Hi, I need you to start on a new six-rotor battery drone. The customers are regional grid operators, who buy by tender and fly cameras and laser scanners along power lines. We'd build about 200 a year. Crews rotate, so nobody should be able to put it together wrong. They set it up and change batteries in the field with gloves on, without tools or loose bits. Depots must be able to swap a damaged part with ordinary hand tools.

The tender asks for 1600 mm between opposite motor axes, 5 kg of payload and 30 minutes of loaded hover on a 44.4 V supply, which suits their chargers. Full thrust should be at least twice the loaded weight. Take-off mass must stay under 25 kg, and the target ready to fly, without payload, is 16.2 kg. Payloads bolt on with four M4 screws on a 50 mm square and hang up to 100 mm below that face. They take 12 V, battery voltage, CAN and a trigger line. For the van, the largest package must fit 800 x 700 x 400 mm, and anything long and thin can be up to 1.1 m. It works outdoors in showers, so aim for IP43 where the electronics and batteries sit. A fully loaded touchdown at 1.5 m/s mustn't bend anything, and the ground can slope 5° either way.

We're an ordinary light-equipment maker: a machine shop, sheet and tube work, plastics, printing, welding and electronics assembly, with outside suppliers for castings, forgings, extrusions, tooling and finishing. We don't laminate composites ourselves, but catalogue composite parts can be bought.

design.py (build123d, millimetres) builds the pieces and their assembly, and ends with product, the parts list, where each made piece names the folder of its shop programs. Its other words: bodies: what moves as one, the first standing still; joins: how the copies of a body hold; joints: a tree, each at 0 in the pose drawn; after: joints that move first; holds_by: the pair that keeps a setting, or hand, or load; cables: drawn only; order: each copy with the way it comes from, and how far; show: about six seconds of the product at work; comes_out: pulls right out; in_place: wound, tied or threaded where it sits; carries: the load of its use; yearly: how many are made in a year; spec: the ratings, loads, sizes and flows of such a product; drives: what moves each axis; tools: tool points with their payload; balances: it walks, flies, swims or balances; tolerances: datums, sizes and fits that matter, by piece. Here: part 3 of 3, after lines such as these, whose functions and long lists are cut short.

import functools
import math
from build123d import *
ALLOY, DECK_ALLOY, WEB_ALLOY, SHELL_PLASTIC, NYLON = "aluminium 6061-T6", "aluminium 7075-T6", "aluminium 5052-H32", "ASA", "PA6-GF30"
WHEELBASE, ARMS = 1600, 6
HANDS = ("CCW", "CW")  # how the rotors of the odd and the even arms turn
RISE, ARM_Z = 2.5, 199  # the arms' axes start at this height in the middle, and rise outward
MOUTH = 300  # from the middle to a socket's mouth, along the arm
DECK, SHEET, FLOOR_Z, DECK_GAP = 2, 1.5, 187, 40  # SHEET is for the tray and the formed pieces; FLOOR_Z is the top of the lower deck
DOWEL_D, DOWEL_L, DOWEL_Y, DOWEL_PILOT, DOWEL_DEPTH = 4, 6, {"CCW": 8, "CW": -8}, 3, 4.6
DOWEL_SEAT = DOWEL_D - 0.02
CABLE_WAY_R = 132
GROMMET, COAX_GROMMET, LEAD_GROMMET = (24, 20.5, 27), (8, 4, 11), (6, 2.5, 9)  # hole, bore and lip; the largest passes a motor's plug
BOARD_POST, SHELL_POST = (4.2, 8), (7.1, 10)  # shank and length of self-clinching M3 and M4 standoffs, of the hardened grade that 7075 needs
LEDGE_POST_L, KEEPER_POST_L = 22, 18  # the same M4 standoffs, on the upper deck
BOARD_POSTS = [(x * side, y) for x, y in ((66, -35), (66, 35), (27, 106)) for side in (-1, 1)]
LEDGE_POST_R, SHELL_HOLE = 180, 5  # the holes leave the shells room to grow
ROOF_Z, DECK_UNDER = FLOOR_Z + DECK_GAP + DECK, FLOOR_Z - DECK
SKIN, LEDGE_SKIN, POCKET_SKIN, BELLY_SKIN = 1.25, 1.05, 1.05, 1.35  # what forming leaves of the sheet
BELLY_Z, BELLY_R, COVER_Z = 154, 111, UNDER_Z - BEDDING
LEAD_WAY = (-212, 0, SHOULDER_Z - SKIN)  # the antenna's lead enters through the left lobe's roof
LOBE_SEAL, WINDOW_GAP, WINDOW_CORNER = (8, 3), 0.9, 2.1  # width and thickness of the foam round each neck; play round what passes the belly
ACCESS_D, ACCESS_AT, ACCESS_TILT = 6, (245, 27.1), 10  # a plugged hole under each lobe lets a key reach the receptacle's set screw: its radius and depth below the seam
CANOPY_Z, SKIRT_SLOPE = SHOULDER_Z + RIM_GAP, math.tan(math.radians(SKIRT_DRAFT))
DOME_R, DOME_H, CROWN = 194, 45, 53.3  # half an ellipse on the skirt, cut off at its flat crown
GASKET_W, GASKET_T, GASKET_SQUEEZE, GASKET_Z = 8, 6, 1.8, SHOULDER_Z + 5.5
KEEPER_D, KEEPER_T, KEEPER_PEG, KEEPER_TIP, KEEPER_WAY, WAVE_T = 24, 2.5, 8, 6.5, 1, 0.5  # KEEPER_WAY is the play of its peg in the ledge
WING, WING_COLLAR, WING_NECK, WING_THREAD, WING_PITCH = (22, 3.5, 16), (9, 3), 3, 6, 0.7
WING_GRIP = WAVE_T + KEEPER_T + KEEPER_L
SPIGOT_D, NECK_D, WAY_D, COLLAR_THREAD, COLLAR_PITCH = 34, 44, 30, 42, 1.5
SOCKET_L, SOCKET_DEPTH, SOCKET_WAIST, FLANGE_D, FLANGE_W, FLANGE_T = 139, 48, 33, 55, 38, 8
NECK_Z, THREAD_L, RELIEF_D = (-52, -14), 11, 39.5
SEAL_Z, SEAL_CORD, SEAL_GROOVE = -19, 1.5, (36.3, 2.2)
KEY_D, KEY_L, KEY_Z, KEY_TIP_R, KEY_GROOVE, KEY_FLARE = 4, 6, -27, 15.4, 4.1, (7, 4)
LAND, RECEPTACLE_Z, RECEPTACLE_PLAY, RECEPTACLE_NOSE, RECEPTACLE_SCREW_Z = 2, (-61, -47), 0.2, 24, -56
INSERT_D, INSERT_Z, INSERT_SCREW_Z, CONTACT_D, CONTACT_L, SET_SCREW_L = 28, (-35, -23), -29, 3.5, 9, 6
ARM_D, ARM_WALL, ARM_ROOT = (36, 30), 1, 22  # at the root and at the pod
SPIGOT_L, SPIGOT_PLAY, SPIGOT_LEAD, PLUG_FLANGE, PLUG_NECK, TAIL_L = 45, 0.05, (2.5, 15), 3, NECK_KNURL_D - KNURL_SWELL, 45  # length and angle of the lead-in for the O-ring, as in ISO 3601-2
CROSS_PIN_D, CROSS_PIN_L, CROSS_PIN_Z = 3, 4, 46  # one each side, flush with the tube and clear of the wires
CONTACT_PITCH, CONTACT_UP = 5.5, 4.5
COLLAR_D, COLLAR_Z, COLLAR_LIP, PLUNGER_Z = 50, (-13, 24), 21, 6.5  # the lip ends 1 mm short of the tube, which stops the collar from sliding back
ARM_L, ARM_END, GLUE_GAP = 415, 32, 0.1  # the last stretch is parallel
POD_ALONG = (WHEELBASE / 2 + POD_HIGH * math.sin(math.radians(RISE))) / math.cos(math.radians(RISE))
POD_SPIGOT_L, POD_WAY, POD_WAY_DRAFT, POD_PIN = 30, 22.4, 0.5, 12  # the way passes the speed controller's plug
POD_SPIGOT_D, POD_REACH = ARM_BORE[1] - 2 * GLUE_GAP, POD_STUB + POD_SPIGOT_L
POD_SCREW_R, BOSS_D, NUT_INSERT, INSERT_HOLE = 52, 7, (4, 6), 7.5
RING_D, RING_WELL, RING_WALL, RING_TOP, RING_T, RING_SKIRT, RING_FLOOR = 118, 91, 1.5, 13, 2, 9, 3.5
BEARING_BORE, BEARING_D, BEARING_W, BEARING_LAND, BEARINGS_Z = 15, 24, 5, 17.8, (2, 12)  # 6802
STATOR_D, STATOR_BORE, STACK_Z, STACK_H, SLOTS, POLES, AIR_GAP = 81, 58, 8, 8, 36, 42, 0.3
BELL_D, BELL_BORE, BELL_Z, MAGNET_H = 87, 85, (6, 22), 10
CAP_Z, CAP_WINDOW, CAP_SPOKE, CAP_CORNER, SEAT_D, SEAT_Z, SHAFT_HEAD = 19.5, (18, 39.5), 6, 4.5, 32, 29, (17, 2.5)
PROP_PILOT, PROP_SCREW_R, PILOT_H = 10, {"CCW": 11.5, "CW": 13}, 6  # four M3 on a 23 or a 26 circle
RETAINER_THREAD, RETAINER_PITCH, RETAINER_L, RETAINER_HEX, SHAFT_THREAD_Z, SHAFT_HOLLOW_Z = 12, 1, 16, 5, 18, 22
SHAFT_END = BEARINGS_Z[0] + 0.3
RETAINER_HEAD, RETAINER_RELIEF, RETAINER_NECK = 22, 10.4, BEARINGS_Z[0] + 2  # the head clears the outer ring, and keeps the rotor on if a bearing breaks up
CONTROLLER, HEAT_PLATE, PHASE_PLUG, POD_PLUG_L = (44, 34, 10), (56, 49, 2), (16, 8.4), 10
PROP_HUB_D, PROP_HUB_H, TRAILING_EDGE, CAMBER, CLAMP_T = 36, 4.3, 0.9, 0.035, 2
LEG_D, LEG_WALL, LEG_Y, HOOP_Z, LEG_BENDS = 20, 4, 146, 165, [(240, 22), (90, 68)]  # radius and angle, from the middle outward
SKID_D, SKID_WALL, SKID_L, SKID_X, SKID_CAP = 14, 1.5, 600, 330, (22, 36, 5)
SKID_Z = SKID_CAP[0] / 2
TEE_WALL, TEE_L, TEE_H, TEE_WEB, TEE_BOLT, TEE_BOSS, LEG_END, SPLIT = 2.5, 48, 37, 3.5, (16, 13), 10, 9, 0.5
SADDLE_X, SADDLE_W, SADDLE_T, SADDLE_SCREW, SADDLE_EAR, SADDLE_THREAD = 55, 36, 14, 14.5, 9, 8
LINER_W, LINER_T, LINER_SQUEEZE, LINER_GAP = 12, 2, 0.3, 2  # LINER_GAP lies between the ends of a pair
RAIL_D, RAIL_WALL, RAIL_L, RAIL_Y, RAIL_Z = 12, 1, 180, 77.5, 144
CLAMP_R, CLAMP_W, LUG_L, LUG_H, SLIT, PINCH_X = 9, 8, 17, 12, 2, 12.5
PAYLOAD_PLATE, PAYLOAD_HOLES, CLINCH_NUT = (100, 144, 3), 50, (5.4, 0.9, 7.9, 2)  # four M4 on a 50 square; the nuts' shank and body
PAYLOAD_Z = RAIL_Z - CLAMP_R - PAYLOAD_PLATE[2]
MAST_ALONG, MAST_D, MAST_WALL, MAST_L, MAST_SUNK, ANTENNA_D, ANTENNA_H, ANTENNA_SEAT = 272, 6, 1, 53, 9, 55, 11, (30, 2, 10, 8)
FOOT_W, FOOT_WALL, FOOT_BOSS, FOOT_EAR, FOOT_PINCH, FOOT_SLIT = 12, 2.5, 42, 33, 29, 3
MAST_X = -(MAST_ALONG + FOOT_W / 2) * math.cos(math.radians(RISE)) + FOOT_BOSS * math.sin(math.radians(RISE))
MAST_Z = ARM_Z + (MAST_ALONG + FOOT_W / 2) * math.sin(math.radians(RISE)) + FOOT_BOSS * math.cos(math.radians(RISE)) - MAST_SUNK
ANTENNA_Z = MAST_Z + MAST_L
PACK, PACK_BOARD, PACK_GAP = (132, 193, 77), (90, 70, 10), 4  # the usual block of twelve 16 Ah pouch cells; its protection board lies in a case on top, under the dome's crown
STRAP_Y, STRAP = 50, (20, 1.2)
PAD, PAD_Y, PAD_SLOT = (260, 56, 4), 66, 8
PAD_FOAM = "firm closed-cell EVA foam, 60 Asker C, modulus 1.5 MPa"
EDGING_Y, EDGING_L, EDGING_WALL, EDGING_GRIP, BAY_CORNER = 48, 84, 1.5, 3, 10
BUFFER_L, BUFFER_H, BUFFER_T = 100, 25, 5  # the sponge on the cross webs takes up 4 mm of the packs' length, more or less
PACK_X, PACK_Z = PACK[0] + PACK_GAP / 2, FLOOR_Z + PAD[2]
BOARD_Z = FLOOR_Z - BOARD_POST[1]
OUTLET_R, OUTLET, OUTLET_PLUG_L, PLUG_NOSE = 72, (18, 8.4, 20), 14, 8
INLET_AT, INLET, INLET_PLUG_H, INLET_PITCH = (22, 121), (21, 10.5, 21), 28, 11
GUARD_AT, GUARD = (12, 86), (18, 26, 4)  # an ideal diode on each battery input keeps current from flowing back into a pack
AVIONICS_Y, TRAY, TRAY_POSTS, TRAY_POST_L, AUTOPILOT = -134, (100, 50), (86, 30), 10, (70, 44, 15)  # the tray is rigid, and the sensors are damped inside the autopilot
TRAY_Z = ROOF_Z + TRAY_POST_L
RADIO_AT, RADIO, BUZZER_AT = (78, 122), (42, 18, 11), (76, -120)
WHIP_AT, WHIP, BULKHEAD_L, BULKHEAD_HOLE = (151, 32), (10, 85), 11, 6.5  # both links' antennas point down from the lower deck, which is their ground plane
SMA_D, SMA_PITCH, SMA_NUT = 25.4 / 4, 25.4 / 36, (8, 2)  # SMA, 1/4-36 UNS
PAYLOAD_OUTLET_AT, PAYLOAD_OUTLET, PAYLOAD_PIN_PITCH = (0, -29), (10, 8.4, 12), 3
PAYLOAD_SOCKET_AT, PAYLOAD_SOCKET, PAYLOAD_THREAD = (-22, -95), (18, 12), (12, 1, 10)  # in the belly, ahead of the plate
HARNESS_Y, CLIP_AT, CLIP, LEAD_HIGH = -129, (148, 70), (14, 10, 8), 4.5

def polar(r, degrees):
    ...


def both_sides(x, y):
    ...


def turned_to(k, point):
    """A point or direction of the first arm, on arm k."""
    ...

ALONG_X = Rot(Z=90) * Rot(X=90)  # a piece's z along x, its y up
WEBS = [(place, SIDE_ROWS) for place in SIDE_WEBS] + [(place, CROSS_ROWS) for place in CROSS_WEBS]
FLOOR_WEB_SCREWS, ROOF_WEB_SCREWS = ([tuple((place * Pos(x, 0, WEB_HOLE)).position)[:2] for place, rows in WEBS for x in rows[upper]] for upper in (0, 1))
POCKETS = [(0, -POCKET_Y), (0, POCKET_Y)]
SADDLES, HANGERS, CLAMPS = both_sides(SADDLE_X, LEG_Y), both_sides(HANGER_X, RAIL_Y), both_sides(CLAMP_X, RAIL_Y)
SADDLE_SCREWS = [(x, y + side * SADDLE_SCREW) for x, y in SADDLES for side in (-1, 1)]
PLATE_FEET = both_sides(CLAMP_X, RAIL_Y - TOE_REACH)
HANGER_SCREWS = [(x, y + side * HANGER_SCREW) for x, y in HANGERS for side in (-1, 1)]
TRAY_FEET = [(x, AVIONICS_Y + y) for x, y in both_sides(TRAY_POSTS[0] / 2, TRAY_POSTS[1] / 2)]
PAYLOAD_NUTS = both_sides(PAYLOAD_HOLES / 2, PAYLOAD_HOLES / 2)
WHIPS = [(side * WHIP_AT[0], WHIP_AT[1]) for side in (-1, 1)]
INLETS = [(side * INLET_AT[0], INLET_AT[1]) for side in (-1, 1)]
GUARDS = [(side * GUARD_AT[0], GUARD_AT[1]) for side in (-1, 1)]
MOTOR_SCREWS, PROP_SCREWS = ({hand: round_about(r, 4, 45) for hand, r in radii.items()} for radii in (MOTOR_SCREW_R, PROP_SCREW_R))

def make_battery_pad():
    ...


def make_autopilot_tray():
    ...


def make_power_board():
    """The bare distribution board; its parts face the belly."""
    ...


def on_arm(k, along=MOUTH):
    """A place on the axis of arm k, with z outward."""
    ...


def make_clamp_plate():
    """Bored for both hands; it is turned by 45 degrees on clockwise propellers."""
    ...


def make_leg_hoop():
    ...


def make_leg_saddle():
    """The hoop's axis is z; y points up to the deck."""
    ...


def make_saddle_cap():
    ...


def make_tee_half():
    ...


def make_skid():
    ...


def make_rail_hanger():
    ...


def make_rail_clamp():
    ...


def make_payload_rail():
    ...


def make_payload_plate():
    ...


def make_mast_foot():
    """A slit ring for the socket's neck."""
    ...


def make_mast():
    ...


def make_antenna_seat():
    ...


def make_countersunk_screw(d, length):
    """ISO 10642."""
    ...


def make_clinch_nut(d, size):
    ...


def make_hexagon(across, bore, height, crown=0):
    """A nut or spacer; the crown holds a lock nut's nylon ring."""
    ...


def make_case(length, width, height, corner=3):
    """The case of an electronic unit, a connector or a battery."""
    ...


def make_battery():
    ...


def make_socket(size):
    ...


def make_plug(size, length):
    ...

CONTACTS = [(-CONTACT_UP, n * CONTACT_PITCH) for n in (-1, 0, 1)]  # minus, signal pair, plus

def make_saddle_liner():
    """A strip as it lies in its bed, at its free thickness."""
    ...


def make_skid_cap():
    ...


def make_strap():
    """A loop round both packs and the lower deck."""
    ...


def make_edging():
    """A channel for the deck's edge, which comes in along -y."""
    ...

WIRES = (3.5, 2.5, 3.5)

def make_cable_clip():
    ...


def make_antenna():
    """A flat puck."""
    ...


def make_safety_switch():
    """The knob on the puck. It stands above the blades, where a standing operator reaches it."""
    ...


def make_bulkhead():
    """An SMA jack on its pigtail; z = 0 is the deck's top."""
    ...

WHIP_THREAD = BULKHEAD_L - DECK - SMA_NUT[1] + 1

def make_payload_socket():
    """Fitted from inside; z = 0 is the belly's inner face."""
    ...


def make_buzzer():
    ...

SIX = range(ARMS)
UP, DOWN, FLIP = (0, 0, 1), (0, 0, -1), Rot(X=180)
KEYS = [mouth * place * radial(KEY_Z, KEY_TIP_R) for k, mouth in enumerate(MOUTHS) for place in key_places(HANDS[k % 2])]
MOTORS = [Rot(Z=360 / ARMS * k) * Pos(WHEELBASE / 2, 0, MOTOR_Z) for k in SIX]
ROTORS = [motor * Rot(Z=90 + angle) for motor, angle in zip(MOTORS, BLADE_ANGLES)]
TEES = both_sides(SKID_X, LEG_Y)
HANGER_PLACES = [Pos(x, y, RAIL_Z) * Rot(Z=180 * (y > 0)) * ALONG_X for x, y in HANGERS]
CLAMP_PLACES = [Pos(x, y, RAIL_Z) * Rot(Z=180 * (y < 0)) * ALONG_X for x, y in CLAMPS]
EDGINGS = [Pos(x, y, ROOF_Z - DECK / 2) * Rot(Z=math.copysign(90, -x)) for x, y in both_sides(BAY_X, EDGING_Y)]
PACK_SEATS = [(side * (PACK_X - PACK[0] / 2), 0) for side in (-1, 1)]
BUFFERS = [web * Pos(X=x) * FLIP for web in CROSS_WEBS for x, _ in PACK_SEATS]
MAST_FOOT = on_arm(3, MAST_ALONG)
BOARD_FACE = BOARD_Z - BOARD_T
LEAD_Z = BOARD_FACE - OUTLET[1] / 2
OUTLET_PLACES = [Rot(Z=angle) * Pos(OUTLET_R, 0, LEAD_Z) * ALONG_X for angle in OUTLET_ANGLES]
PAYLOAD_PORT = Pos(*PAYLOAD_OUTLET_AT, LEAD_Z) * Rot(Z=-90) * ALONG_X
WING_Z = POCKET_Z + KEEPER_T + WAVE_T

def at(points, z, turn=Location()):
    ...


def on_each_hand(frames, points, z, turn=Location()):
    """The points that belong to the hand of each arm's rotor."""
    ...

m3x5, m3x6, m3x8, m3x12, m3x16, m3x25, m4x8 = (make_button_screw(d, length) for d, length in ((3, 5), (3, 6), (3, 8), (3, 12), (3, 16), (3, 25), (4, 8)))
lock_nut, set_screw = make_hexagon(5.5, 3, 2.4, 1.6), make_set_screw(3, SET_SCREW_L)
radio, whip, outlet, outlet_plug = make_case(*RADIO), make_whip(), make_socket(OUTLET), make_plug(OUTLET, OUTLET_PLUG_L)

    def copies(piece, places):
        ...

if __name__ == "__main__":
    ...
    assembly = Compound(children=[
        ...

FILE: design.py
        *copies(make_clamp_plate(), [rotor * Pos(Z=SEAT_Z + PROP_HUB_H) * Rot(Z=45 * (k % 2)) for k, rotor in enumerate(ROTORS)]),  # Clamp plate
        *copies(m3x12, on_each_hand(ROTORS, PROP_SCREWS, SEAT_Z + PROP_HUB_H + CLAMP_T)),  # Clamp screw, thread lock

        *copies(make_leg_saddle(), at(SADDLES, HOOP_Z, ALONG_X)),  # Leg saddle
        *copies(make_saddle_cap(), at(SADDLES, HOOP_Z, ALONG_X)),  # Saddle cap
        *copies(make_saddle_liner(), at(SADDLES, HOOP_Z, ALONG_X) + at(SADDLES, HOOP_Z, FLIP * ALONG_X)),  # Saddle liner
        *copies(m3x8, at(SADDLE_SCREWS, FLOOR_Z)),  # Saddle screw, thread lock
        *copies(m3x16, at(SADDLE_SCREWS, HOOP_Z - SADDLE_EAR, FLIP)),  # Cap screw, thread lock
        *copies(make_leg_hoop(), at([(0, -LEG_Y), (0, LEG_Y)], HOOP_Z)),  # Leg hoop
        *copies(make_tee_half(), at(TEES, SKID_Z, ALONG_X) + at(TEES, SKID_Z, Rot(Z=180) * ALONG_X)),  # Tee half
        *copies(m3x12, [Pos(x + TEE_WEB, y + side * TEE_BOLT[0], SKID_Z + TEE_BOLT[1]) * Rot(Y=90) for x, y in TEES for side in (-1, 1)]),  # Tee bolt
        *copies(lock_nut, [Pos(x - TEE_WEB, y + side * TEE_BOLT[0], SKID_Z + TEE_BOLT[1]) * Rot(Y=-90) for x, y in TEES for side in (-1, 1)]),  # Tee nut
        *copies(m3x25, [Pos(x + TEE_BOSS, y, SKID_Z) * Rot(Y=90) for x, y in TEES]),  # Skid bolt
        *copies(lock_nut, [Pos(x - TEE_BOSS, y, SKID_Z) * Rot(Y=-90) for x, y in TEES]),  # Skid nut
        *copies(make_skid(), at([(-SKID_X, SKID_L / 2), (SKID_X, SKID_L / 2)], SKID_Z, Rot(X=90))),  # Skid
        *copies(make_skid_cap(), [Pos(x, y, SKID_Z) * Rot(X=math.copysign(90, -y)) for x, y in both_sides(SKID_X, SKID_L / 2)]),  # Skid cap

        *copies(make_rail_hanger(), HANGER_PLACES),  # Rail hanger
        *copies(m3x8, at(HANGER_SCREWS, FLOOR_Z)),  # Hanger screw, thread lock
        *copies(make_payload_rail(), at([(-RAIL_L / 2, -RAIL_Y), (-RAIL_L / 2, RAIL_Y)], RAIL_Z, Rot(Y=90))),  # Payload rail
        *copies(make_rail_clamp(), CLAMP_PLACES),  # Rail clamp
        *copies(m3x12, [place * Pos(PINCH_X, -LUG_H / 2) * Rot(X=90) for place in HANGER_PLACES + CLAMP_PLACES]),  # Pinch screw, thread lock
        Pos(Z=PAYLOAD_Z) * make_payload_plate(),  # Payload plate-1
        *copies(make_countersunk_screw(3, 8), at(PLATE_FEET, PAYLOAD_Z, FLIP)),  # Toe screw, thread lock
        *copies(make_clinch_nut(4, CLINCH_NUT), at(PAYLOAD_NUTS, PAYLOAD_Z + PAYLOAD_PLATE[2])),  # Plate nut

        MAST_FOOT * make_mast_foot(),  # Mast foot-1
        MAST_FOOT * Pos(FOOT_PINCH, -FOOT_W / 2, FOOT_W / 2) * Rot(X=90) * m3x12,  # Mast screw, thread lock-1
        Pos(MAST_X, 0, MAST_Z) * make_mast(),  # Mast-1
        Pos(MAST_X, 0, ANTENNA_Z) * make_antenna_seat(),  # Antenna seat-1
        Pos(MAST_X, 0, ANTENNA_Z) * make_antenna(),  # GNSS antenna-1
        Pos(MAST_X, 0, ANTENNA_Z + ANTENNA_H) * make_safety_switch(),  # Safety switch-1

        Pos(Z=BOARD_Z) * Rot(Y=180) * make_power_board(),  # Power board-1
        *copies(m3x6, at(BOARD_POSTS, BOARD_FACE, FLIP)),  # Board screw, thread lock
        *copies(outlet, OUTLET_PLACES[:-1]),  # Motor outlet
        OUTLET_PLACES[-1] * outlet,  # Harness socket-1
        *copies(outlet_plug, [place * Pos(Z=OUTLET[2]) for place in OUTLET_PLACES[:-1]]),  # Motor plug
        OUTLET_PLACES[-1] * Pos(Z=OUTLET[2]) * outlet_plug,  # Harness plug-1
        PAYLOAD_PORT * make_socket(PAYLOAD_OUTLET),  # Payload outlet-1
        PAYLOAD_PORT * Pos(Z=PAYLOAD_OUTLET[2]) * make_plug(PAYLOAD_OUTLET, OUTLET_PLUG_L),  # Payload plug-1
        *copies(make_case(*GUARD, 1), at(GUARDS, BOARD_FACE, FLIP)),  # Input guard
        *copies(make_socket(INLET), at(INLETS, BOARD_Z)),  # Battery socket
        *copies(make_plug(INLET, INLET_PLUG_H), at(INLETS, BOARD_Z + INLET[2])),  # Battery plug
        *copies(make_battery_pad(), [Rot(Z=angle) * Pos(0, PAD_Y, FLOOR_Z) for angle in (180, 0)]),  # Battery pad
        *copies(make_edging(), EDGINGS),  # Bay edging
        *copies(make_case(BUFFER_L, BUFFER_H, BUFFER_T, 8), BUFFERS),  # Bay buffer
        *copies(make_battery(), at(PACK_SEATS, PACK_Z)),  # Battery
        *copies(make_strap(), at([(0, -STRAP_Y), (0, STRAP_Y)], (DECK_UNDER + PACK_Z + PACK[2]) / 2)),  # Battery strap
        *copies(make_hexagon(5, 3, TRAY_POST_L), at(TRAY_FEET, ROOF_Z)),  # Tray spacer
        *copies(m3x6, at(TRAY_FEET, ROOF_Z - DECK, FLIP) + at(TRAY_FEET, TRAY_Z + SHEET)),  # Tray screw, thread lock
        *copies(make_cable_clip(), at(both_sides(*CLIP_AT), ROOF_Z)),  # Cable clip
        Pos(0, AVIONICS_Y, TRAY_Z) * make_autopilot_tray(),  # Autopilot tray-1
        Pos(0, AVIONICS_Y, TRAY_Z + SHEET) * make_case(*AUTOPILOT, 4),  # Flight controller-1
        Pos(*RADIO_AT, ROOF_Z) * radio,  # Telemetry radio-1
        Pos(-RADIO_AT[0], RADIO_AT[1], ROOF_Z) * radio,  # Command receiver-1
        *copies(make_bulkhead(), at(WHIPS, FLOOR_Z)),  # Antenna bulkhead
        *copies(make_hexagon(SMA_NUT[0], SMA_D, SMA_NUT[1]), at(WHIPS, DECK_UNDER, FLIP)),  # Bulkhead nut
        Pos(*WHIPS[0], DECK_UNDER - SMA_NUT[1]) * whip,  # Command antenna-1
        Pos(*WHIPS[1], DECK_UNDER - SMA_NUT[1]) * whip,  # Telemetry antenna-1
        Pos(*PAYLOAD_SOCKET_AT, BELLY_Z + BELLY_SKIN) * make_payload_socket(),  # Payload connector-1
        Pos(*PAYLOAD_SOCKET_AT, BELLY_Z) * FLIP * make_hexagon(15, PAYLOAD_THREAD[0], 3),  # Connector nut-1
        Pos(*BUZZER_AT, ROOF_Z) * make_buzzer(),  # Buzzer-1
    ])


# ======== The product

def named(piece, first, count=1):
    """Names of so many copies in a row; first counts from 0."""
    return [f"{piece}-{first + n + 1}" for n in range(count)]


def locked(kind):
    return f"{kind} screw, thread lock"


def patched(kind):
    """Liquid thread lock would crack the ASA that these screws hold."""
    return f"{kind} screw, nylon patch"


def made(piece, material, finish, **more):
    return {piece: {"folder": piece.lower().replace(" ", "_"), "material": material, "finish": finish, **more}}


def bought(name, material, finish, grams, **more):
    return {"bought": name, "material": material, "finish": finish, "grams": grams, **more}


def screws(name, *pieces):
    return {piece: {"bought": name, "material": "stainless steel 304", "finish": "blackened steel"} for piece in pieces}


def thread(male, d, pitch, z0, z1):
    return {"male": male, "d": d, "pitch": pitch, "from": [0, 0, z0], "to": [0, 0, z1]}


def put(copies, way=UP, travel=60, **more):
    return {"put": [copies] if isinstance(copies, str) else copies, "from": list(way), "travel": travel, **more}


def group(name, first, *steps):
    return {"group": name, "steps": [{"put": [first]}, *steps]}


def cable(d, colour, *points):
    return {"d": d, "finish": f"{colour} rubber", "through": [["frame", list(p), list(way)] for p, way in points]}


def handed(piece, k):
    """The copy of a piece with two hands that belongs to arm k."""
    return f"{piece} {HANDS[k % 2]}-{k // 2 + 1}"


def arm_ways(k):
    """Outward along arm k, down across it, and sideways."""
    return turned_to(k, (polar(1, RISE)[0], 0, polar(1, RISE)[1])), turned_to(k, (polar(1, RISE)[1], 0, -polar(1, RISE)[0])), turned_to(k, (0, 1, 0))


def socket_steps(k):
    return [group(f"socket {k + 1}", handed("Arm socket", k), *[put(f"Key pin-{m + 1}", KEYS[m].z_axis.direction, 15) for m in (2 * k, 2 * k + 1)]), put(f"@socket {k + 1}")]


def receptacle_steps(k):
    """With the shells shut, as it is changed in service."""
    n, (out, down, _) = k + 1, arm_ways(k)
    return [put(f"Arm receptacle-{n}", out, 70), put(named(locked("Receptacle"), k), down, 25), put(f"Socket seal-{n}", out, 30)]


WEB_NAMES, DECK_WEB_SCREWS = named("Side web", 0, ARMS) + named("Cross web", 0, 2), len(FLOOR_WEB_SCREWS)


def web_nuts(k, upper):
    """The nuts in one flange of web k."""
    return named("Web nut", upper * DECK_WEB_SCREWS + sum(len(rows[upper]) for _, rows in WEBS[:k]), len(WEBS[k][1][upper]))


def web_steps(k):
    return [group(f"web {k + 1}", WEB_NAMES[k], put(web_nuts(k, 0), UP, 10), put(web_nuts(k, 1), DOWN, 10)), put(f"@web {k + 1}")]


def arm_steps(k):
    n, (out, down, side), level = k + 1, arm_ways(k), turned_to(k, (1, 0, 0))
    bearing = lambda upper: [f"Bearing outer ring-{2 * k + 1 + upper}", f"Bearing inner ring-{2 * k + 1 + upper}"]
    return [
        group(f"bell {n}", handed("Rotor cap", k), put(f"Motor shaft-{n}"), put(f"Flux ring-{n}", DOWN), put(f"Rotor magnets-{n}", DOWN)),
        group(f"motor {n}", handed("Motor base", k), put(f"Wave washer-{n}"), put(bearing(1)), put([f"Motor stator-{n}", f"Stator winding-{n}"]), put(f"@bell {n}"),
              put(f"Bearing spacer-{n}", DOWN), put(bearing(0), DOWN), put(f"Shaft retainer-{n}", DOWN)),
        group(f"drive {n}", handed("Pod ring", k), put(f"@motor {n}"), put(named(locked("Motor"), 4 * k, 4), DOWN), put(f"Speed controller-{n}", DOWN), put(named(locked("Controller"), 2 * k, 2), DOWN),
              put(f"Phase plug-{n}", -level, 15), put(f"Drive plug-{n}", level, 15)),  # the arm's lead is long enough to be plugged in above the pod
        group(f"plug {n}", handed("Arm plug", k), put(f"Arm connector-{n}", -out, 30), put(named(locked("Connector"), k), down, 15), put(f"Collar-{n}", out, 100), put(f"Collar plunger-{n}", down, 15)),
        group(f"pod {n}", handed("Pod", k), put(named("Pod insert", 4 * k, 4)), put(f"Cable bung-{n}", -out, 20)),
        # Bonded in a jig for each hand, which holds the pod's rim square to the key grooves and takes no plug or pod of the other
        group(f"arm {n}", f"Arm-{n}", put(f"@plug {n}", -out), put(f"@pod {n}", out), put(named("Cross pin", 4 * k, 4)[0::2], -side, 15), put(named("Cross pin", 4 * k, 4)[1::2], side, 15),
              put(f"@drive {n}"), put(named(locked("Ring"), 4 * k, 4))),
        put(f"@arm {n}", out, 80),
        put(handed("Propeller", k)), put(f"Clamp plate-{n}"), put(named(locked("Clamp"), 4 * k, 4)),
    ]


def arm_joins(k):
    n, socket, plug, pins = k + 1, handed("Arm socket", k), handed("Arm plug", k), named("Cross pin", 4 * k, 4)
    pod, base, cap = handed("Pod", k), handed("Motor base", k), handed("Rotor cap", k)
    return [*[[pin, socket, "press"] for pin in named("Key pin", 2 * k, 2) + named("Deck dowel", 2 * k, 2) + named("Deck dowel", 2 * (ARMS + k), 2)], [f"Lobe seal-{n}", socket, "glue"],
            [plug, f"Arm-{n}", "glue"], [pod, f"Arm-{n}", "glue"], *[[pin, plug, "press"] for pin in pins[:2]], *[[pin, pod, "press"] for pin in pins[2:]],
            [f"Cable bung-{n}", pod, "press"], [f"Motor stator-{n}", base, "glue"],
            [f"Motor shaft-{n}", cap, "press"], [f"Flux ring-{n}", cap, "glue"], [f"Rotor magnets-{n}", f"Flux ring-{n}", "glue"],
            [f"Motor outlet-{n}", "Power board-1", "solder"],
            [f"Bearing outer ring-{2 * n - 1}", base, "press"],  # eases when hot; the wave washer and the lift keep it on its shoulder
            *[[ring, f"Motor shaft-{n}", "press"] for ring in named("Bearing inner ring", 2 * n - 2, 2)],  # a light k6 fit; the retainer clamps them
            *[[insert, pod, "press"] for insert in named("Pod insert", 4 * k, 4)]]  # knurled and set hot


PLUG_BACK = OUTLET_R + OUTLET[2] + OUTLET_PLUG_L


def arm_cables(k):
    """Two 14 AWG wires and a signal pair from the board to the receptacle and on to the speed controller, and its three phase leads."""
    out, level = arm_ways(k)[0], turned_to(k, (1, 0, 0))
    steep = turned_to(k, (polar(1, 50)[0], 0, polar(1, 50)[1]))
    in_arm = lambda z, y, up=CONTACT_UP: ((on_arm(k) * Pos(-up, y, z)).position, out)
    in_pod = lambda x, y, z, way: ((MOTORS[k] * Pos(x, y, z)).position, turned_to(k, way))
    lead, end, bung = -RING_FLOOR - HEAT_PLATE[2] - CONTROLLER[2] / 2, CONTROLLER[0] / 2 + POD_PLUG_L, POD_ALONG - POD_REACH - MOUTH
    for (_, y), d, colour in zip(CONTACTS, WIRES, ("black", "white", "red")):
        through = turned_to(k, (CABLE_WAY_R + 2, y, FLOOR_Z - DECK / 2))
        yield cable(d, colour, (turned_to(k, (PLUG_BACK, y, LEAD_Z)), level), (turned_to(k, (CABLE_WAY_R - 14.5, y, LEAD_Z)), level),
                    (through - steep * 11, steep), (through + steep * 21, steep), in_arm(-SOCKET_L, y, 2), in_arm(RECEPTACLE_Z[0], y))
        # The wires run round the controller, so that the drive lifts out of its pod before it is unplugged
        side, z = math.copysign(1, y), lead if y else lead - 3.5
        turn = (27.5 - abs(y)) / 2
        yield cable(d, colour, in_arm(INSERT_Z[1], y), in_arm(ARM_ROOT + TAIL_L, y), in_arm(bung - 60, y, 0), in_arm(bung + POD_SPIGOT_L, y, 0),
                    in_pod(-end - 10, side * 14, z, (1, side, 0)), in_pod(-10, side * 27.5, z, (1, 0, 0)), in_pod(end, side * 27.5, z, (1, 0, 0)),
                    in_pod(end + turn, y + side * turn, z, (0, -side, 0)), in_pod(end, y, lead, (-1, 0, 0)))
        yield cable(2.5, "black", in_pod(-end, y, lead, (-1, 0, 0)), in_pod(-end - 7.5, y, lead + 7.5, UP), in_pod(-end - 6, y, STACK_Z - 2.5, (0.3, 0, 1)))


def battery_cables():
    top = BOARD_Z + INLET[2] + INLET_PLUG_H
    for x, y in INLETS:
        for side, colour in ((-1, "red"), (1, "black")):
            lead = x + side * INLET_PITCH / 2
            yield cable(6.3, colour, ((lead, y, top), UP), ((lead, PACK[1] / 2, top + y - PACK[1] / 2), (0, -1, 0)))

def avionics_cables():
    z, port, low = TRAY_Z + SHEET + 7, AUTOPILOT[0] / 2, ROOF_Z + LEAD_HIGH
    yield cable(5, "grey", ((0, HARNESS_Y, TRAY_Z + SHEET), DOWN), ((0, HARNESS_Y, LEAD_Z + 17), DOWN), ((0, HARNESS_Y + 17, LEAD_Z), (0, 1, 0)), ((0, -PLUG_BACK, LEAD_Z), (0, 1, 0)))
    for side in (-1, 1):
        way, forward = (side, 0, 0), (0, -1, 0)
        # Radios: round the bay, along the upper deck; their coaxial leads drop through it to the bulkheads
        end, whip = side * (RADIO_AT[0] + RADIO[0] / 2), side * WHIP_AT[0]
        yield cable(3, "grey", ((end, RADIO_AT[1] - 4, low), way), ((side * 122, RADIO_AT[1] - 11, low), (side, -0.6, 0)), ((side * (CLIP_AT[0] - 3), CLIP_AT[1] + 5, low), forward),
                    ((side * (CLIP_AT[0] - 3), -80, low), forward), ((side * 118, -118, low), (-side, -0.6, 0)), ((side * 70, AVIONICS_Y - 1, z), (-side, 0, 0)), ((side * port, AVIONICS_Y - 1, z), (-side, 0, 0)))
        yield cable(2, "black", ((end, RADIO_AT[1] + 1, low), way), ((side * 125, RADIO_AT[1] - 7, low), (side, -0.6, 0)), ((whip, CLIP_AT[1] + 5, low), forward), ((whip, CLIP_AT[1] - 8, low), forward),
                    ((whip, WHIP_AT[1] + 7, ROOF_Z + 8), forward), ((whip, WHIP_AT[1], ROOF_Z + 1), DOWN), ((whip, WHIP_AT[1], FLOOR_Z + BULKHEAD_L), DOWN))
    # Buzzer
    yield cable(2, "black", ((BUZZER_AT[0] - 9, BUZZER_AT[1], low), (-1, 0, 0)), ((56, BUZZER_AT[1] - 4, low + 8), (-0.5, -0.3, 1)), ((port, AVIONICS_Y + 8, z + 3), (-1, 0, 0)))
    # Payload: supplies from the board, and CAN and trigger from the flight controller; both lie in a loop, so that the belly cover drops far enough to unplug them
    (x, y), (out_x, out_y), r, floor = PAYLOAD_SOCKET_AT, PAYLOAD_OUTLET_AT, PAYLOAD_SOCKET[0] / 2, BELLY_Z + 6
    yield cable(4, "black", ((out_x, out_y - PAYLOAD_OUTLET[2] - OUTLET_PLUG_L, LEAD_Z), (0, -1, 0)), ((out_x, -67, LEAD_Z - 5), (0, -1, -0.9)), ((15, -81, floor + 1), (1, 0, -0.1)), ((31, -62, floor), (0, 1, 0)),
                ((3, -38, floor), (-1, 0, 0)), ((x, -63, floor), (0, -1, 0)), ((x, y + r, floor), (0, -1, 0)))
    yield cable(2.5, "grey", ((x + r, y, floor), (1, 0, 0)), ((24, y + 9, floor), (1, 0, 0)), ((37, y - 4, floor + 2), (0, -1, 0.2)), ((20, y - 19, floor + 9), (-1, -0.5, 0.4)),
                ((6, HARNESS_Y, DECK_UNDER), UP), ((6, HARNESS_Y, TRAY_Z + SHEET), UP))
    # Antenna and safety switch: down inside the mast, through the left lobe's grommet and forward along the deck; its plug is crimped on after threading
    way_x, _, way_z = LEAD_WAY
    yield cable(2.5, "black", ((MAST_X, 0, ANTENNA_Z), DOWN), ((MAST_X, 0, MAST_Z), DOWN), ((MAST_X + 7.5, 0, MAST_Z - 7.5), (1, 0, 0)), ((way_x - 26, 0, way_z + 6), (1, 0, 0.1)),
                ((way_x - 7.5, 0, way_z + 9.5), (1, 0, 0)), ((way_x, 0, way_z + 2), DOWN), ((way_x, 0, way_z + 1), DOWN), ((way_x + 7.5, 0, way_z - 6.5), (1, 0, 0)),
                ((-LEDGE_POST_R - 10, -5, low), (1, -0.5, 0)), ((-CLIP_AT[0] - 3, 10 - CLIP_AT[1], low), (0, -1, 0)), ((-CLIP_AT[0] - 3, -82, low), (0, -1, 0)),
                ((-121, -123, low), (1, -0.6, 0)), ((-70, AVIONICS_Y - 7, z), (1, 0, 0)), ((-port, AVIONICS_Y - 7, z), (1, 0, 0)))


BLACK = "#1b1d21 anodised aluminium"
STATOR = "wound stator 81 x 8, 36 slots, for a brushless motor 100 rpm/V 44.4 V 1300 W, sensorless"
ROTOR_PARTS = ("Flux ring", "Rotor magnets", "Motor shaft", "Bearing spacer", "Shaft retainer", "Clamp plate")
GNSS = "GNSS receiver and compass 5 V 0.5 W, with a lit safety switch that blocks the motor signals"
WING_TURNS = 360 * WING_THREAD / WING_PITCH
WINGS = ("front wing screw", "rear wing screw")
NECK_THREAD = [thread(True, COLLAR_THREAD, COLLAR_PITCH, -THREAD_L, 0)]
DOWEL_WORK = f"drill and ream {DOWEL_SEAT:g} through the deck's pilots, {DOWEL_DEPTH} deep into the sockets, and draw off the chips"
SPIN = [1 if k % 2 == 0 else -1 for k in SIX]

product = {
    "name": "Six-rotor drone (hexacopter), 1600 mm wheelbase",
    "yearly": 200,
    "balances": True,
    "pieces": {
        **made("Lower deck", DECK_ALLOY, BLACK), **made("Upper deck", DECK_ALLOY, BLACK), **made("Autopilot tray", DECK_ALLOY, BLACK),
        **made("Side web", WEB_ALLOY, BLACK), **made("Cross web", WEB_ALLOY, BLACK),
        **made("Upper shell", SHELL_PLASTIC, "#16181c plastic"), **made("Lower shell", SHELL_PLASTIC, "#16181c plastic"),
        **made("Belly cover", SHELL_PLASTIC, "#16181c plastic"), **made("Canopy", SHELL_PLASTIC, "#ea4a3e plastic"),
        **made("Battery pad", "foam", "black foam", grade=PAD_FOAM),
        **made("Keeper", ALLOY, BLACK, threads=[thread(False, 4, WING_PITCH, 0, KEEPER_T)]),
        **made("Arm socket CCW", ALLOY, BLACK, threads=NECK_THREAD), **made("Arm socket CW", ALLOY, BLACK, threads=NECK_THREAD),
        **made("Arm plug CCW", DECK_ALLOY, BLACK), **made("Arm plug CW", DECK_ALLOY, BLACK),
        **made("Collar", ALLOY, BLACK, threads=[thread(False, COLLAR_THREAD, COLLAR_PITCH, COLLAR_Z[0], -1)]),
        **made("Pod CCW", NYLON, "#22242a plastic"), **made("Pod CW", NYLON, "#22242a plastic"),
        **made("Pod ring CCW", ALLOY, "#c23a30 anodised aluminium"), **made("Pod ring CW", ALLOY, "#c23a30 anodised aluminium"),
        **made("Motor base CCW", ALLOY, BLACK), **made("Motor base CW", ALLOY, BLACK), **made("Rotor cap CCW", ALLOY, BLACK), **made("Rotor cap CW", ALLOY, BLACK), **made("Flux ring", "mild steel S235", "black paint"),
        **made("Motor shaft", "stainless steel 303", "stainless steel", threads=[thread(False, RETAINER_THREAD, RETAINER_PITCH, SHAFT_END, SHAFT_THREAD_Z)]),
        **made("Bearing spacer", "stainless steel 303", "stainless steel"),
        **made("Shaft retainer", DECK_ALLOY, BLACK, threads=[thread(True, RETAINER_THREAD, RETAINER_PITCH, RETAINER_NECK, RETAINER_L)]),
        **made("Clamp plate", DECK_ALLOY, BLACK),
        **made("Leg hoop", DECK_ALLOY, BLACK), **made("Leg saddle", ALLOY, BLACK), **made("Saddle cap", ALLOY, BLACK), **made("Tee half", NYLON, "black plastic"), **made("Skid", DECK_ALLOY, BLACK),
        **made("Rail hanger", ALLOY, BLACK), **made("Rail clamp", ALLOY, BLACK), **made("Payload rail", ALLOY, BLACK), **made("Payload plate", ALLOY, BLACK),
        **made("Mast foot", ALLOY, BLACK), **made("Mast", DECK_ALLOY, BLACK), **made("Antenna seat", ALLOY, BLACK), **made("Power board", "FR4", "green"),
        **screws("ISO7380 M3x5", locked("Controller")),
        **screws("ISO7380 M3x6", *map(locked, ("Tray", "Board", "Web"))),
        **screws("ISO7380 M3x8", *map(locked, ("Ring", "Saddle", "Hanger"))), **screws("ISO10642 M3x8", locked("Toe")),
        **screws("ISO7380 M3x12", "Tee bolt", *map(locked, ("Clamp", "Pinch", "Mast"))), **screws("ISO7380 M3x16", locked("Cap")),
        **screws("ISO7380 M3x25", "Skid bolt"), **screws("ISO10511 M3", "Tee nut", "Skid nut"),
        **screws("ISO7380 M4x8", locked("Deck"), patched("Shell")), **screws("ISO10642 M4x10", locked("Motor")),
        **screws(f"ISO4026 M3x{SET_SCREW_L}", *map(locked, ("Receptacle", "Connector"))),
        **screws(f"ISO2338 {KEY_D}x{KEY_L}", "Key pin"), **screws(f"ISO2338 {DOWEL_D}x{DOWEL_L}", "Deck dowel"), **screws(f"ISO2338 {CROSS_PIN_D}x{CROSS_PIN_L}", "Cross pin"),
        "Wing washer": {"bought": "DIN137 M4", "material": "stainless spring steel 301", "finish": "blackened steel"},
        "Plate nut": {"bought": "CLINCH M4"},
        "Web nut": {"bought": "CLINCH M3"},
        "Board post": {"bought": f"STANDOFF M3x{BOARD_POST[1]}"},
        "Shell post": {"bought": f"STANDOFF M4x{SHELL_POST[1]}"},
        "Ledge post": {"bought": f"STANDOFF M4x{LEDGE_POST_L}"},
        "Keeper post": {"bought": f"STANDOFF M4x{KEEPER_POST_L}"},
        "Pod insert": {"bought": f"INSERT M3x{NUT_INSERT[1]}"},
        "Socket seal": {"bought": f"ORING 33.5x{SEAL_CORD}", "material": "rubber NBR"},
        "Bearing outer ring": {"bought": "BEARING 6802"},
        "Bearing inner ring": {"bought": "BEARING 6802"},
        "Wave washer": bought("wave spring washer 20 x 23.6, free height 1.2, 40 N", "stainless spring steel 301", "stainless steel", 0.3),
        "Wing screw": bought("captive wing screw M4 x 16", "stainless steel 303", "blackened steel", 4, threads=[thread(True, 4, WING_PITCH, -WING_GRIP, -WING_GRIP - WING_THREAD)]),
        "Arm": bought(f"roll-wrapped tapered carbon tube {ARM_D[0]} to {ARM_D[1]}, wall {ARM_WALL}, {ARM_L} long, half of its plies at 45 degrees, 55 GPa lengthwise and 18 in shear",
                      "carbon fibre epoxy", "#22242a plastic", 64),
        **{f"Propeller {hand}": bought(f"carbon propeller 29.5 x 9.5 inch, {hand}, balanced, 6000 rpm, drilled for four M3 on {2 * PROP_SCREW_R[hand]:g}", "carbon fibre epoxy", "#2e343e plastic", 95) for hand in HANDS},
        "Collar plunger": bought("spring ball plunger M3 x 7, with a nylon locking patch", "stainless steel 303", "stainless steel", 0.3, threads=[thread(True, 3, 0.5, 0.4, 7.4)]),
        "Tray spacer": bought(f"hexagon spacer M3 x {TRAY_POST_L}", ALLOY, BLACK, 0.4, threads=[thread(False, 3, 0.5, 0, TRAY_POST_L)]),
        "Deck grommet": bought("rubber grommet for a {} hole, bore {}".format(*GROMMET), "rubber EPDM", "black rubber", 1.7),
        "Coax grommet": bought("rubber grommet for a {} hole, bore {}".format(*COAX_GROMMET), "rubber EPDM", "black rubber", 0.5),
        "Lead grommet": bought("rubber grommet for a {} hole, bore {}".format(*LEAD_GROMMET), "rubber EPDM", "black rubber", 0.3),
        "Lobe seal": bought("self-adhesive closed-cell foam tape {} x {}".format(*LOBE_SEAL), "foam", "black foam", 0.5),
        "Gasket": bought(f"self-adhesive hollow D seal {GASKET_W} x {GASKET_T} of EPDM sponge, 0.08 N/mm at 30% squeeze", "foam", "black foam", 14),
        "Access plug": bought(f"rubber blanking plug for a {ACCESS_D} hole", "rubber EPDM", "black rubber", 0.2),
        "Cable bung": bought("slit rubber cable seal 22 x 12 for three wires", "silicone", "black rubber", 5),
        "Cable clip": bought("self-adhesive cable clip 14 x 10", "PA6", "black plastic", 0.8),
        "Saddle liner": bought(f"self-adhesive solid EPDM strip {LINER_W} x {LINER_T}, 70 Shore A", "rubber EPDM", "black rubber", 0.9),
        "Skid cap": bought(f"rubber end cap for {SKID_D} mm tube", "rubber EPDM", "black rubber", 9),
        "Bay edging": bought(f"clip-on rubber edge trim for {DECK} mm sheet, {EDGING_L} long", "rubber EPDM", "black rubber", 1.6),
        "Bay buffer": bought(f"self-adhesive EPDM sponge pad {BUFFER_L} x {BUFFER_H} x {BUFFER_T}", "foam", "black foam", 1.8),
        "Motor stator": bought(STATOR, "electrical steel M270-35A", "steel", 66),
        "Stator winding": bought(STATOR, "copper", "copper", 44),
        "Rotor magnets": bought("rotor magnet ring 85 x 81.6 x 10, NdFeB, 42 poles", "neodymium", "nickel", 29),
        "Speed controller": bought("brushless speed controller 12S 60 A, sensorless, potted, on a heat plate, with two sealed sockets", "aluminium 6061-T6", "#2a4d8f plastic", 52),
        "Drive plug": bought("sealed keyed cable plug, 2 x 60 A and 2 signal contacts", "PA6", "yellow plastic", 4),
        "Phase plug": bought("sealed keyed cable plug, 3 x 60 A", "PA6", "yellow plastic", 4),
        "Arm receptacle": bought("round connector receptacle, 2 x 60 A and 2 signal contacts", "PA6", "yellow plastic", 13),
        "Arm connector": bought("round connector plug, 2 x 60 A and 2 signal contacts", "PA6", "yellow plastic", 13),
        "Motor outlet": bought("keyed right-angle board socket, 2 x 60 A and 2 signal contacts", "PA6", "yellow plastic", 5),
        "Motor plug": bought("keyed cable plug, 2 x 60 A and 2 signal contacts", "PA6", "yellow plastic", 4),
        "Harness socket": bought("latching right-angle board socket, 14 pins, 3 A", "PA6", "white plastic", 2),
        "Harness plug": bought("latching cable plug, 14 pins, 3 A", "PA6", "white plastic", 2),
        "Payload outlet": bought("latching right-angle board socket, 4 pins, 5 A", "PA6", "black plastic", 1.5),
        "Payload plug": bought("latching cable plug, 4 pins, 5 A", "PA6", "black plastic", 1.5),
        "Battery socket": bought("XT90 upright board socket, 90 A", "PA6", "yellow plastic", 7),
        "Battery plug": bought("XT90-S anti-spark cable plug, 90 A", "PA6", "yellow plastic", 9),
        "Input guard": bought("ideal diode block 80 V 100 A, 0.5 milliohm, for soldering to a board", "PC", "black plastic", 6),
        "Battery": bought("lithium polymer battery 12S 44.4 V 16 Ah 15 C, soft pack {1} x {0} x {2}, with protection board, fuse and thermistor in a case on top".format(*PACK),
                          "lithium polymer", "#33415c plastic", 4000),
        "Battery strap": bought("hook-and-loop cinch strap 20 x 850", "fabric", "black fabric", 12),
        "Flight controller": bought("flight controller 5 V 3 W, with three inertial sensors on a damped inner mount, and barometer", "PC", "#8a8f96 plastic", 75),
        "Telemetry radio": bought("telemetry radio 915 MHz 5 V 2 W, with a coaxial antenna port", "PC", "black plastic", 22),
        "Command receiver": bought("command receiver 2.4 GHz 5 V 0.5 W, with a coaxial antenna port", "PC", "black plastic", 14),
        "Antenna bulkhead": bought("SMA bulkhead jack on an RG178 pigtail", "brass", "brass", 5, threads=[thread(True, SMA_D, SMA_PITCH, -BULKHEAD_L, 0)]),
        "Bulkhead nut": bought("SMA panel nut 1/4-36", "brass", "brass", 0.4, threads=[thread(False, SMA_D, SMA_PITCH, 0, SMA_NUT[1])]),
        **{f"{link} antenna": bought(f"SMA whip antenna {band}, {WHIP[1]} long", "TPU", "black plastic", 8, threads=[thread(False, SMA_D, SMA_PITCH, -WHIP_THREAD, 0)])
           for link, band in (("Command", "2.4 GHz"), ("Telemetry", "915 MHz"))},
        "Payload connector": bought("sealed round panel socket 12 mm, 8 pins, 125 V 3 A, on pigtails", "PA6", "black plastic", 9, threads=[thread(True, *PAYLOAD_THREAD[:2], -PAYLOAD_THREAD[2], 0)]),
        "Connector nut": bought("panel nut M12 x 1", "brass", "nickel", 2, threads=[thread(False, *PAYLOAD_THREAD[:2], 0, 3)]),
        "Buzzer": bought("piezo buzzer 5 V", "ABS", "black plastic", 3),
        "GNSS antenna": bought(GNSS, "ASA", "black plastic", 36),
        "Safety switch": bought(GNSS, "PC", "black plastic", 0.3),
    },
    "bodies": {
        "frame": ["Lower deck-1"],
        **{f"rotor {k + 1}": [handed("Propeller", k), handed("Rotor cap", k), *(f"{piece}-{k + 1}" for piece in ROTOR_PARTS), *named("Bearing inner ring", 2 * k, 2), *named(locked("Clamp"), 4 * k, 4)] for k in SIX},
        "canopy": ["Canopy-1", *named("Keeper", 0, 2), *named("Wing washer", 0, 2)],
        **{wing: [f"Wing screw-{n + 1}"] for n, wing in enumerate(WINGS)},
    },
    "joins": [
        *[join for k in SIX for join in arm_joins(k)],
        *[[post, "Lower deck-1", "press"] for post in named("Board post", 0, 6) + named("Shell post", 0, 6)],  # self-clinching
        *[[post, "Upper deck-1", "press"] for post in named("Ledge post", 0, 6) + named("Keeper post", 0, 2)], *[[nut, "Payload plate-1", "press"] for nut in named("Plate nut", 0, 4)],
        *[[nut, web, "press"] for k, web in enumerate(WEB_NAMES) for nut in web_nuts(k, 0) + web_nuts(k, 1)],
        *[[dowel, deck, "press"] for first, deck in ((0, "Lower deck-1"), (12, "Upper deck-1")) for dowel in named("Deck dowel", first, 12)],
        *[[plug, "Lower shell-1", "press"] for plug in named("Access plug", 0, ARMS)],
        *[[grommet, "Lower deck-1", "press"] for grommet in named("Deck grommet", 0, 7)], *[[grommet, "Upper deck-1", "press"] for grommet in named("Coax grommet", 0, 2)],
        ["Lead grommet-1", "Upper shell-1", "press"], ["Upper shell-1", "Lower shell-1", "glue"],  # a bead of polyurethane sealant
        *[[f"Saddle liner-{first + n + 1}", f"{piece}-{n + 1}", "glue"] for first, piece in ((0, "Leg saddle"), (4, "Saddle cap")) for n in range(4)],
        *[[f"Leg hoop-{n % 2 + 1}", grip, "clamp"] for n in range(4) for grip in (f"Saddle liner-{n + 5}", f"Tee half-{n + 1}")],
        *[[f"Skid cap-{n + 1}", f"Skid-{n // 2 + 1}", "press"] for n in range(4)],
        *[[f"Payload rail-{n % 2 + 1}", f"{piece}-{n + 1}", "clamp"] for n in range(4) for piece in ("Rail hanger", "Rail clamp")],
        *[[socket, "Power board-1", "solder"] for socket in ("Harness socket-1", "Payload outlet-1", "Battery socket-1", "Battery socket-2", "Input guard-1", "Input guard-2")],
        *[[edging, "Upper deck-1", "clamp"] for edging in named("Bay edging", 0, 4)], *[[f"Bay buffer-{n + 1}", f"Cross web-{n // 2 + 1}", "glue"] for n in range(4)],
        *[[keeper, "Canopy-1", "glue"] for keeper in named("Keeper", 0, 2)],
        ["Mast foot-1", handed("Arm socket", 3), "clamp"], ["Mast-1", "Mast foot-1", "glue"], ["Antenna seat-1", "Mast-1", "glue"],
        # Plugged in and pulled by hand; their contacts or latch hold them
        *[[f"{plug}-{k + 1}", f"{socket}-{k + 1}", "press"] for k in SIX for plug, socket in (("Motor plug", "Motor outlet"), ("Drive plug", "Speed controller"), ("Phase plug", "Speed controller"))],
        *[[f"Battery plug-{n}", f"Battery socket-{n}", "press"] for n in (1, 2)], ["Harness plug-1", "Harness socket-1", "press"], ["Payload plug-1", "Payload outlet-1", "press"],
        # Stuck on with adhesive tape, which is peeled off to change them
        *[[unit, "Upper deck-1", "glue"] for unit in ("Telemetry radio-1", "Command receiver-1", "Buzzer-1", *named("Cable clip", 0, 4))],
        *[[f"Battery pad-{n}", "Lower deck-1", "glue"] for n in (1, 2)], ["Gasket-1", "Upper shell-1", "glue"],
        ["Flight controller-1", "Autopilot tray-1", "glue"], ["GNSS antenna-1", "Antenna seat-1", "glue"],
        # Cinched through a buckle and shut by hook and loop
        *[[f"Battery strap-{n}", f"Battery-{m}", "tie"] for n in (1, 2) for m in (1, 2)],
    ],
    "tolerances": {
        "Motor shaft": {"features": [{"at": [BEARING_BORE / 2, 0, BEARINGS_Z[1]], "size": [0, 0.012]}]},
        **{f"Rotor cap {hand}": {"features": [{"at": [0, 0, BELL_Z[1]], "size": "H6"}]} for hand in HANDS},
        **{f"Motor base {hand}": {"features": [{"at": [0, 0, z + BEARING_W / 2], "size": size} for z, size in zip(BEARINGS_Z, ("JS6", "H6"))]} for hand in HANDS},
        "together": [[f"Arm socket {hand}", deck] for hand in HANDS for deck in ("Lower deck", "Upper deck")],
    },
    "joints": [
        *[{"name": f"rotor {k + 1}", "type": "hinge", "on": "frame", "moves": f"rotor {k + 1}", "at": list(MOTORS[k].position), "axis": [0, 0, SPIN[k]]} for k in SIX],
        {"name": "canopy", "type": "slide", "on": "frame", "moves": "canopy", "at": [0, 0, CANOPY_Z], "axis": list(UP), "range": [0, CROWN], "comes_out": True, "holds_by": "hand",
         "after": {wing: WING_TURNS for wing in WINGS}},
        *[{"name": wing, "type": "screw", "on": "frame", "moves": wing, "at": [*POCKETS[n], WING_Z], "axis": list(UP), "pitch": WING_PITCH, "range": [0, WING_TURNS], "comes_out": True,
           "holds_by": [f"Wing washer-{n + 1}", f"Wing screw-{n + 1}"]} for n, wing in enumerate(WINGS)],
    ],
    # Loaded hover: 38 N, 2400 rpm and 1.3 N m a rotor. The speed is the controller's limit; against its propeller the motor reaches peak torque at about 3650 rpm and 89 N.
    "drives": [{"joint": f"rotor {k + 1}", "by": [f"Motor stator-{k + 1}", f"Rotor magnets-{k + 1}"], "rated": 1.6, "peak": 3, "speed": 24000, "brake": False} for k in SIX],
    "tools": [{"on": "Payload plate-1", "at": [0, 0, PAYLOAD_Z], "payload_kg": 5}],
    "carries": [{"on": ["Payload plate-1"], "newtons": 130}],  # the payload at full thrust
    # Supply rails:
    #   44.4 V, 53 A in a loaded hover, 85 A in a long climb and 180 A for seconds: two packs, each through two 8 AWG leads, its anti-spark plug and its input guard to the power board's shunt.
    #     The packs lie in parallel, and are charged and flown as a pair, within 0.5 V of each other. The flight controller bars arming if they differ by more.
    #   44.4 V, 30 A at peak for each motor: a 40 A fuse that breaks 10 kA (a shorted arm draws 1.7), board outlet, two 14 AWG wires, arm connector, two more and the drive plug to the 60 A speed controller, phase plug and three leads to the winding, two of them crossed in the plugs of clockwise motors.
    #   5 V, 3 A, twice: two fused converters on the board, through the harness to the flight controller, which feeds radios, antenna with its switch, and buzzer by their cables.
    #   12 V, 1.25 A from a third converter, and 44.4 V behind a 3.15 A fuse: payload outlet, and a lead to the connector in the belly.
    # Signals: the harness carries six throttle lines, current and both packs' voltages; each throttle line bears its rotor's number, and runs on with its ground beside the arm's wires.
    #   A CAN pair and a trigger line run from the flight controller to the payload connector, and a coaxial lead from each radio to its whip.
    # Stopping: the transmitter's kill switch blocks the throttle lines from outside the rotors, as a lost link does on the ground. The safety switch only allows arming, which is done
    #   from the transmitter. Pulling both battery plugs isolates everything. There are no brakes or encoders; the speed controllers let the rotors coast, since the input guards take no current back.
    "cables": [*[wire for k in SIX for wire in arm_cables(k)], *battery_cables(), *avionics_cables()],
    "order": [
        {"put": ["Lower deck-1"]},
        put(named("Board post", 0, 6) + named("Shell post", 0, 6)), put(named("Deck grommet", 0, 7)),
        put(named("Leg saddle", 0, 4), DOWN), put(named(locked("Saddle"), 0, 8)),
        *[step for k in SIX for step in socket_steps(k)],
        put(named(locked("Deck"), 0, 24), DOWN),
        *[step for k in range(len(WEBS)) for step in web_steps(k)], put(named(locked("Web"), 0, DECK_WEB_SCREWS), DOWN),
        put(named("Antenna bulkhead", 0, 2)), put(named("Bulkhead nut", 0, 2), DOWN),
        group("upper deck", "Upper deck-1", put(named("Ledge post", 0, 6) + named("Keeper post", 0, 2), DOWN), put(named("Tray spacer", 0, 4) + named("Coax grommet", 0, 2)),
              put(named(locked("Tray"), 0, 4), DOWN)),
        put("@upper deck"), put(named(locked("Deck"), 24, 24) + named(locked("Web"), DECK_WEB_SCREWS, DECK_WEB_SCREWS)),
        # The hub is still in its jig, and holds no electronics yet
        put(named("Deck dowel", 12, 12), first=DOWEL_WORK), put(named("Deck dowel", 0, 12), DOWN, first=DOWEL_WORK),
        put("Autopilot tray-1"), put(named(locked("Tray"), 4, 4)), put(["Flight controller-1", "Telemetry radio-1", "Command receiver-1", "Buzzer-1", *named("Cable clip", 0, 4)]),
        *[put(f"Bay edging-{n + 1}", -place.y_axis.direction, 15) for n, place in enumerate(EDGINGS)],
        *[put(f"Bay buffer-{n + 1}", place.z_axis.direction, 15) for n, place in enumerate(BUFFERS)],
        *[put(f"Lobe seal-{k + 1}", arm_ways(k)[0]) for k in SIX],
        put("Lower shell-1", DOWN, 90), put(named(patched("Shell"), 4, 2), DOWN),
        put("Upper shell-1"), put(named(patched("Shell"), 6, 6)), put(["Gasket-1", "Lead grommet-1"]),
        *[step for k in SIX for step in receptacle_steps(k)], put(named("Access plug", 0, ARMS), DOWN, 15),
        *[group(f"cap {n}", f"Saddle cap-{n}", put(f"Saddle liner-{n + 4}")) for n in range(1, 5)],
        put(named("Saddle liner", 0, 4), DOWN), put(named("Leg hoop", 0, 2), DOWN), *[put(f"@cap {n}", DOWN) for n in range(1, 5)], put(named(locked("Cap"), 0, 8), DOWN),
        put(named("Tee half", 4, 4), (-1, 0, 0), 30), put(named("Skid", 0, 2), (1, 0, 0), 30), put(named("Tee half", 0, 4), (1, 0, 0), 30),
        put(named("Tee bolt", 0, 8) + named("Skid bolt", 0, 4), (1, 0, 0), 30), put(named("Tee nut", 0, 8) + named("Skid nut", 0, 4), (-1, 0, 0), 20),
        put(["Skid cap-1", "Skid cap-3"], (0, -1, 0)), put(["Skid cap-2", "Skid cap-4"], (0, 1, 0)),
        group("board", "Power board-1", put([*named("Motor outlet", 0, 6), "Harness socket-1", "Payload outlet-1", *named("Input guard", 0, 2)], DOWN), put(named("Battery socket", 0, 2))),
        put("@board", DOWN), put(named(locked("Board"), 0, 6), DOWN),
        *[put(f"Motor plug-{k + 1}", turned_to(k, (1, 0, 0)), 15) for k in SIX], put("Harness plug-1", (0, -1, 0), 15),
        group("belly", "Belly cover-1", put("Payload connector-1"), put("Connector nut-1", DOWN)),
        put("Payload plug-1", (0, -1, 0), 9),  # while the cover hangs below the hub
        put("@belly", DOWN), put(named(patched("Shell"), 0, 4), DOWN),
        *[group(f"rail {n}", f"Payload rail-{n}", *[put(f"{piece}-{n + far}", (far - 1, 0, 0), 70) for piece in ("Rail clamp", "Rail hanger") for far in (0, 2)],
                put(named(locked("Pinch"), 0, 8)[n - 1::2], DOWN)) for n in (1, 2)],
        group("payload mount", "Payload plate-1", put(named("Plate nut", 0, 4)), put("@rail 1"), put("@rail 2"), put(named(locked("Toe"), 0, 4), DOWN)),
        put("@payload mount", DOWN), put(named(locked("Hanger"), 0, 8), travel=100), put(["Command antenna-1", "Telemetry antenna-1"], DOWN, 20),
        group("antenna", "Mast foot-1", put("Mast-1"), put("Antenna seat-1"), put(["GNSS antenna-1", "Safety switch-1"])),
        put("@antenna", arm_ways(3)[0]), put(named(locked("Mast"), 0), (0, 1, 0), 20),
        *[step for k in SIX for step in arm_steps(k)],  # the collars' threads are greased, and the collars tightened by hand
        put(named("Battery pad", 0, 2), travel=100), put(named("Battery", 0, 2), travel=100),
        {"put": named("Battery strap", 0, 2), "in_place": "threaded"},  # laid through the lower deck before the board goes in, and only shut here
        put(named("Battery plug", 0, 2)),
        group("canopy", "Canopy-1", put(named("Keeper", 0, 2))),
        put("@canopy"), put(named("Wing washer", 0, 2)), put(named("Wing screw", 0, 2)),
    ],
    "show": [
        {"move": {f"rotor {k + 1}": 360 for k in SIX}, "seconds": 2},
        {"move": {f"rotor {k + 1}": 3240 for k in SIX}, "seconds": 4, "steady": True},
    ],
    # IP43 is meant for the hub: skirt, upstand and gasket, sealed seam, plugged key holes, foam round the necks, gaps under 1 mm below, and a coated board. The motors are open and the pods drain;
    # what lies in them is varnished, potted or sealed.
    "spec": {"grams": 16200, "volts": 44.4, "watts": 2400, "run_hours": 0.5, "ip": 43, "rpm": 4000, "use": "outdoor", "mates": [["Payload plate-1", f"holes {PAYLOAD_HOLES}"]]},
}
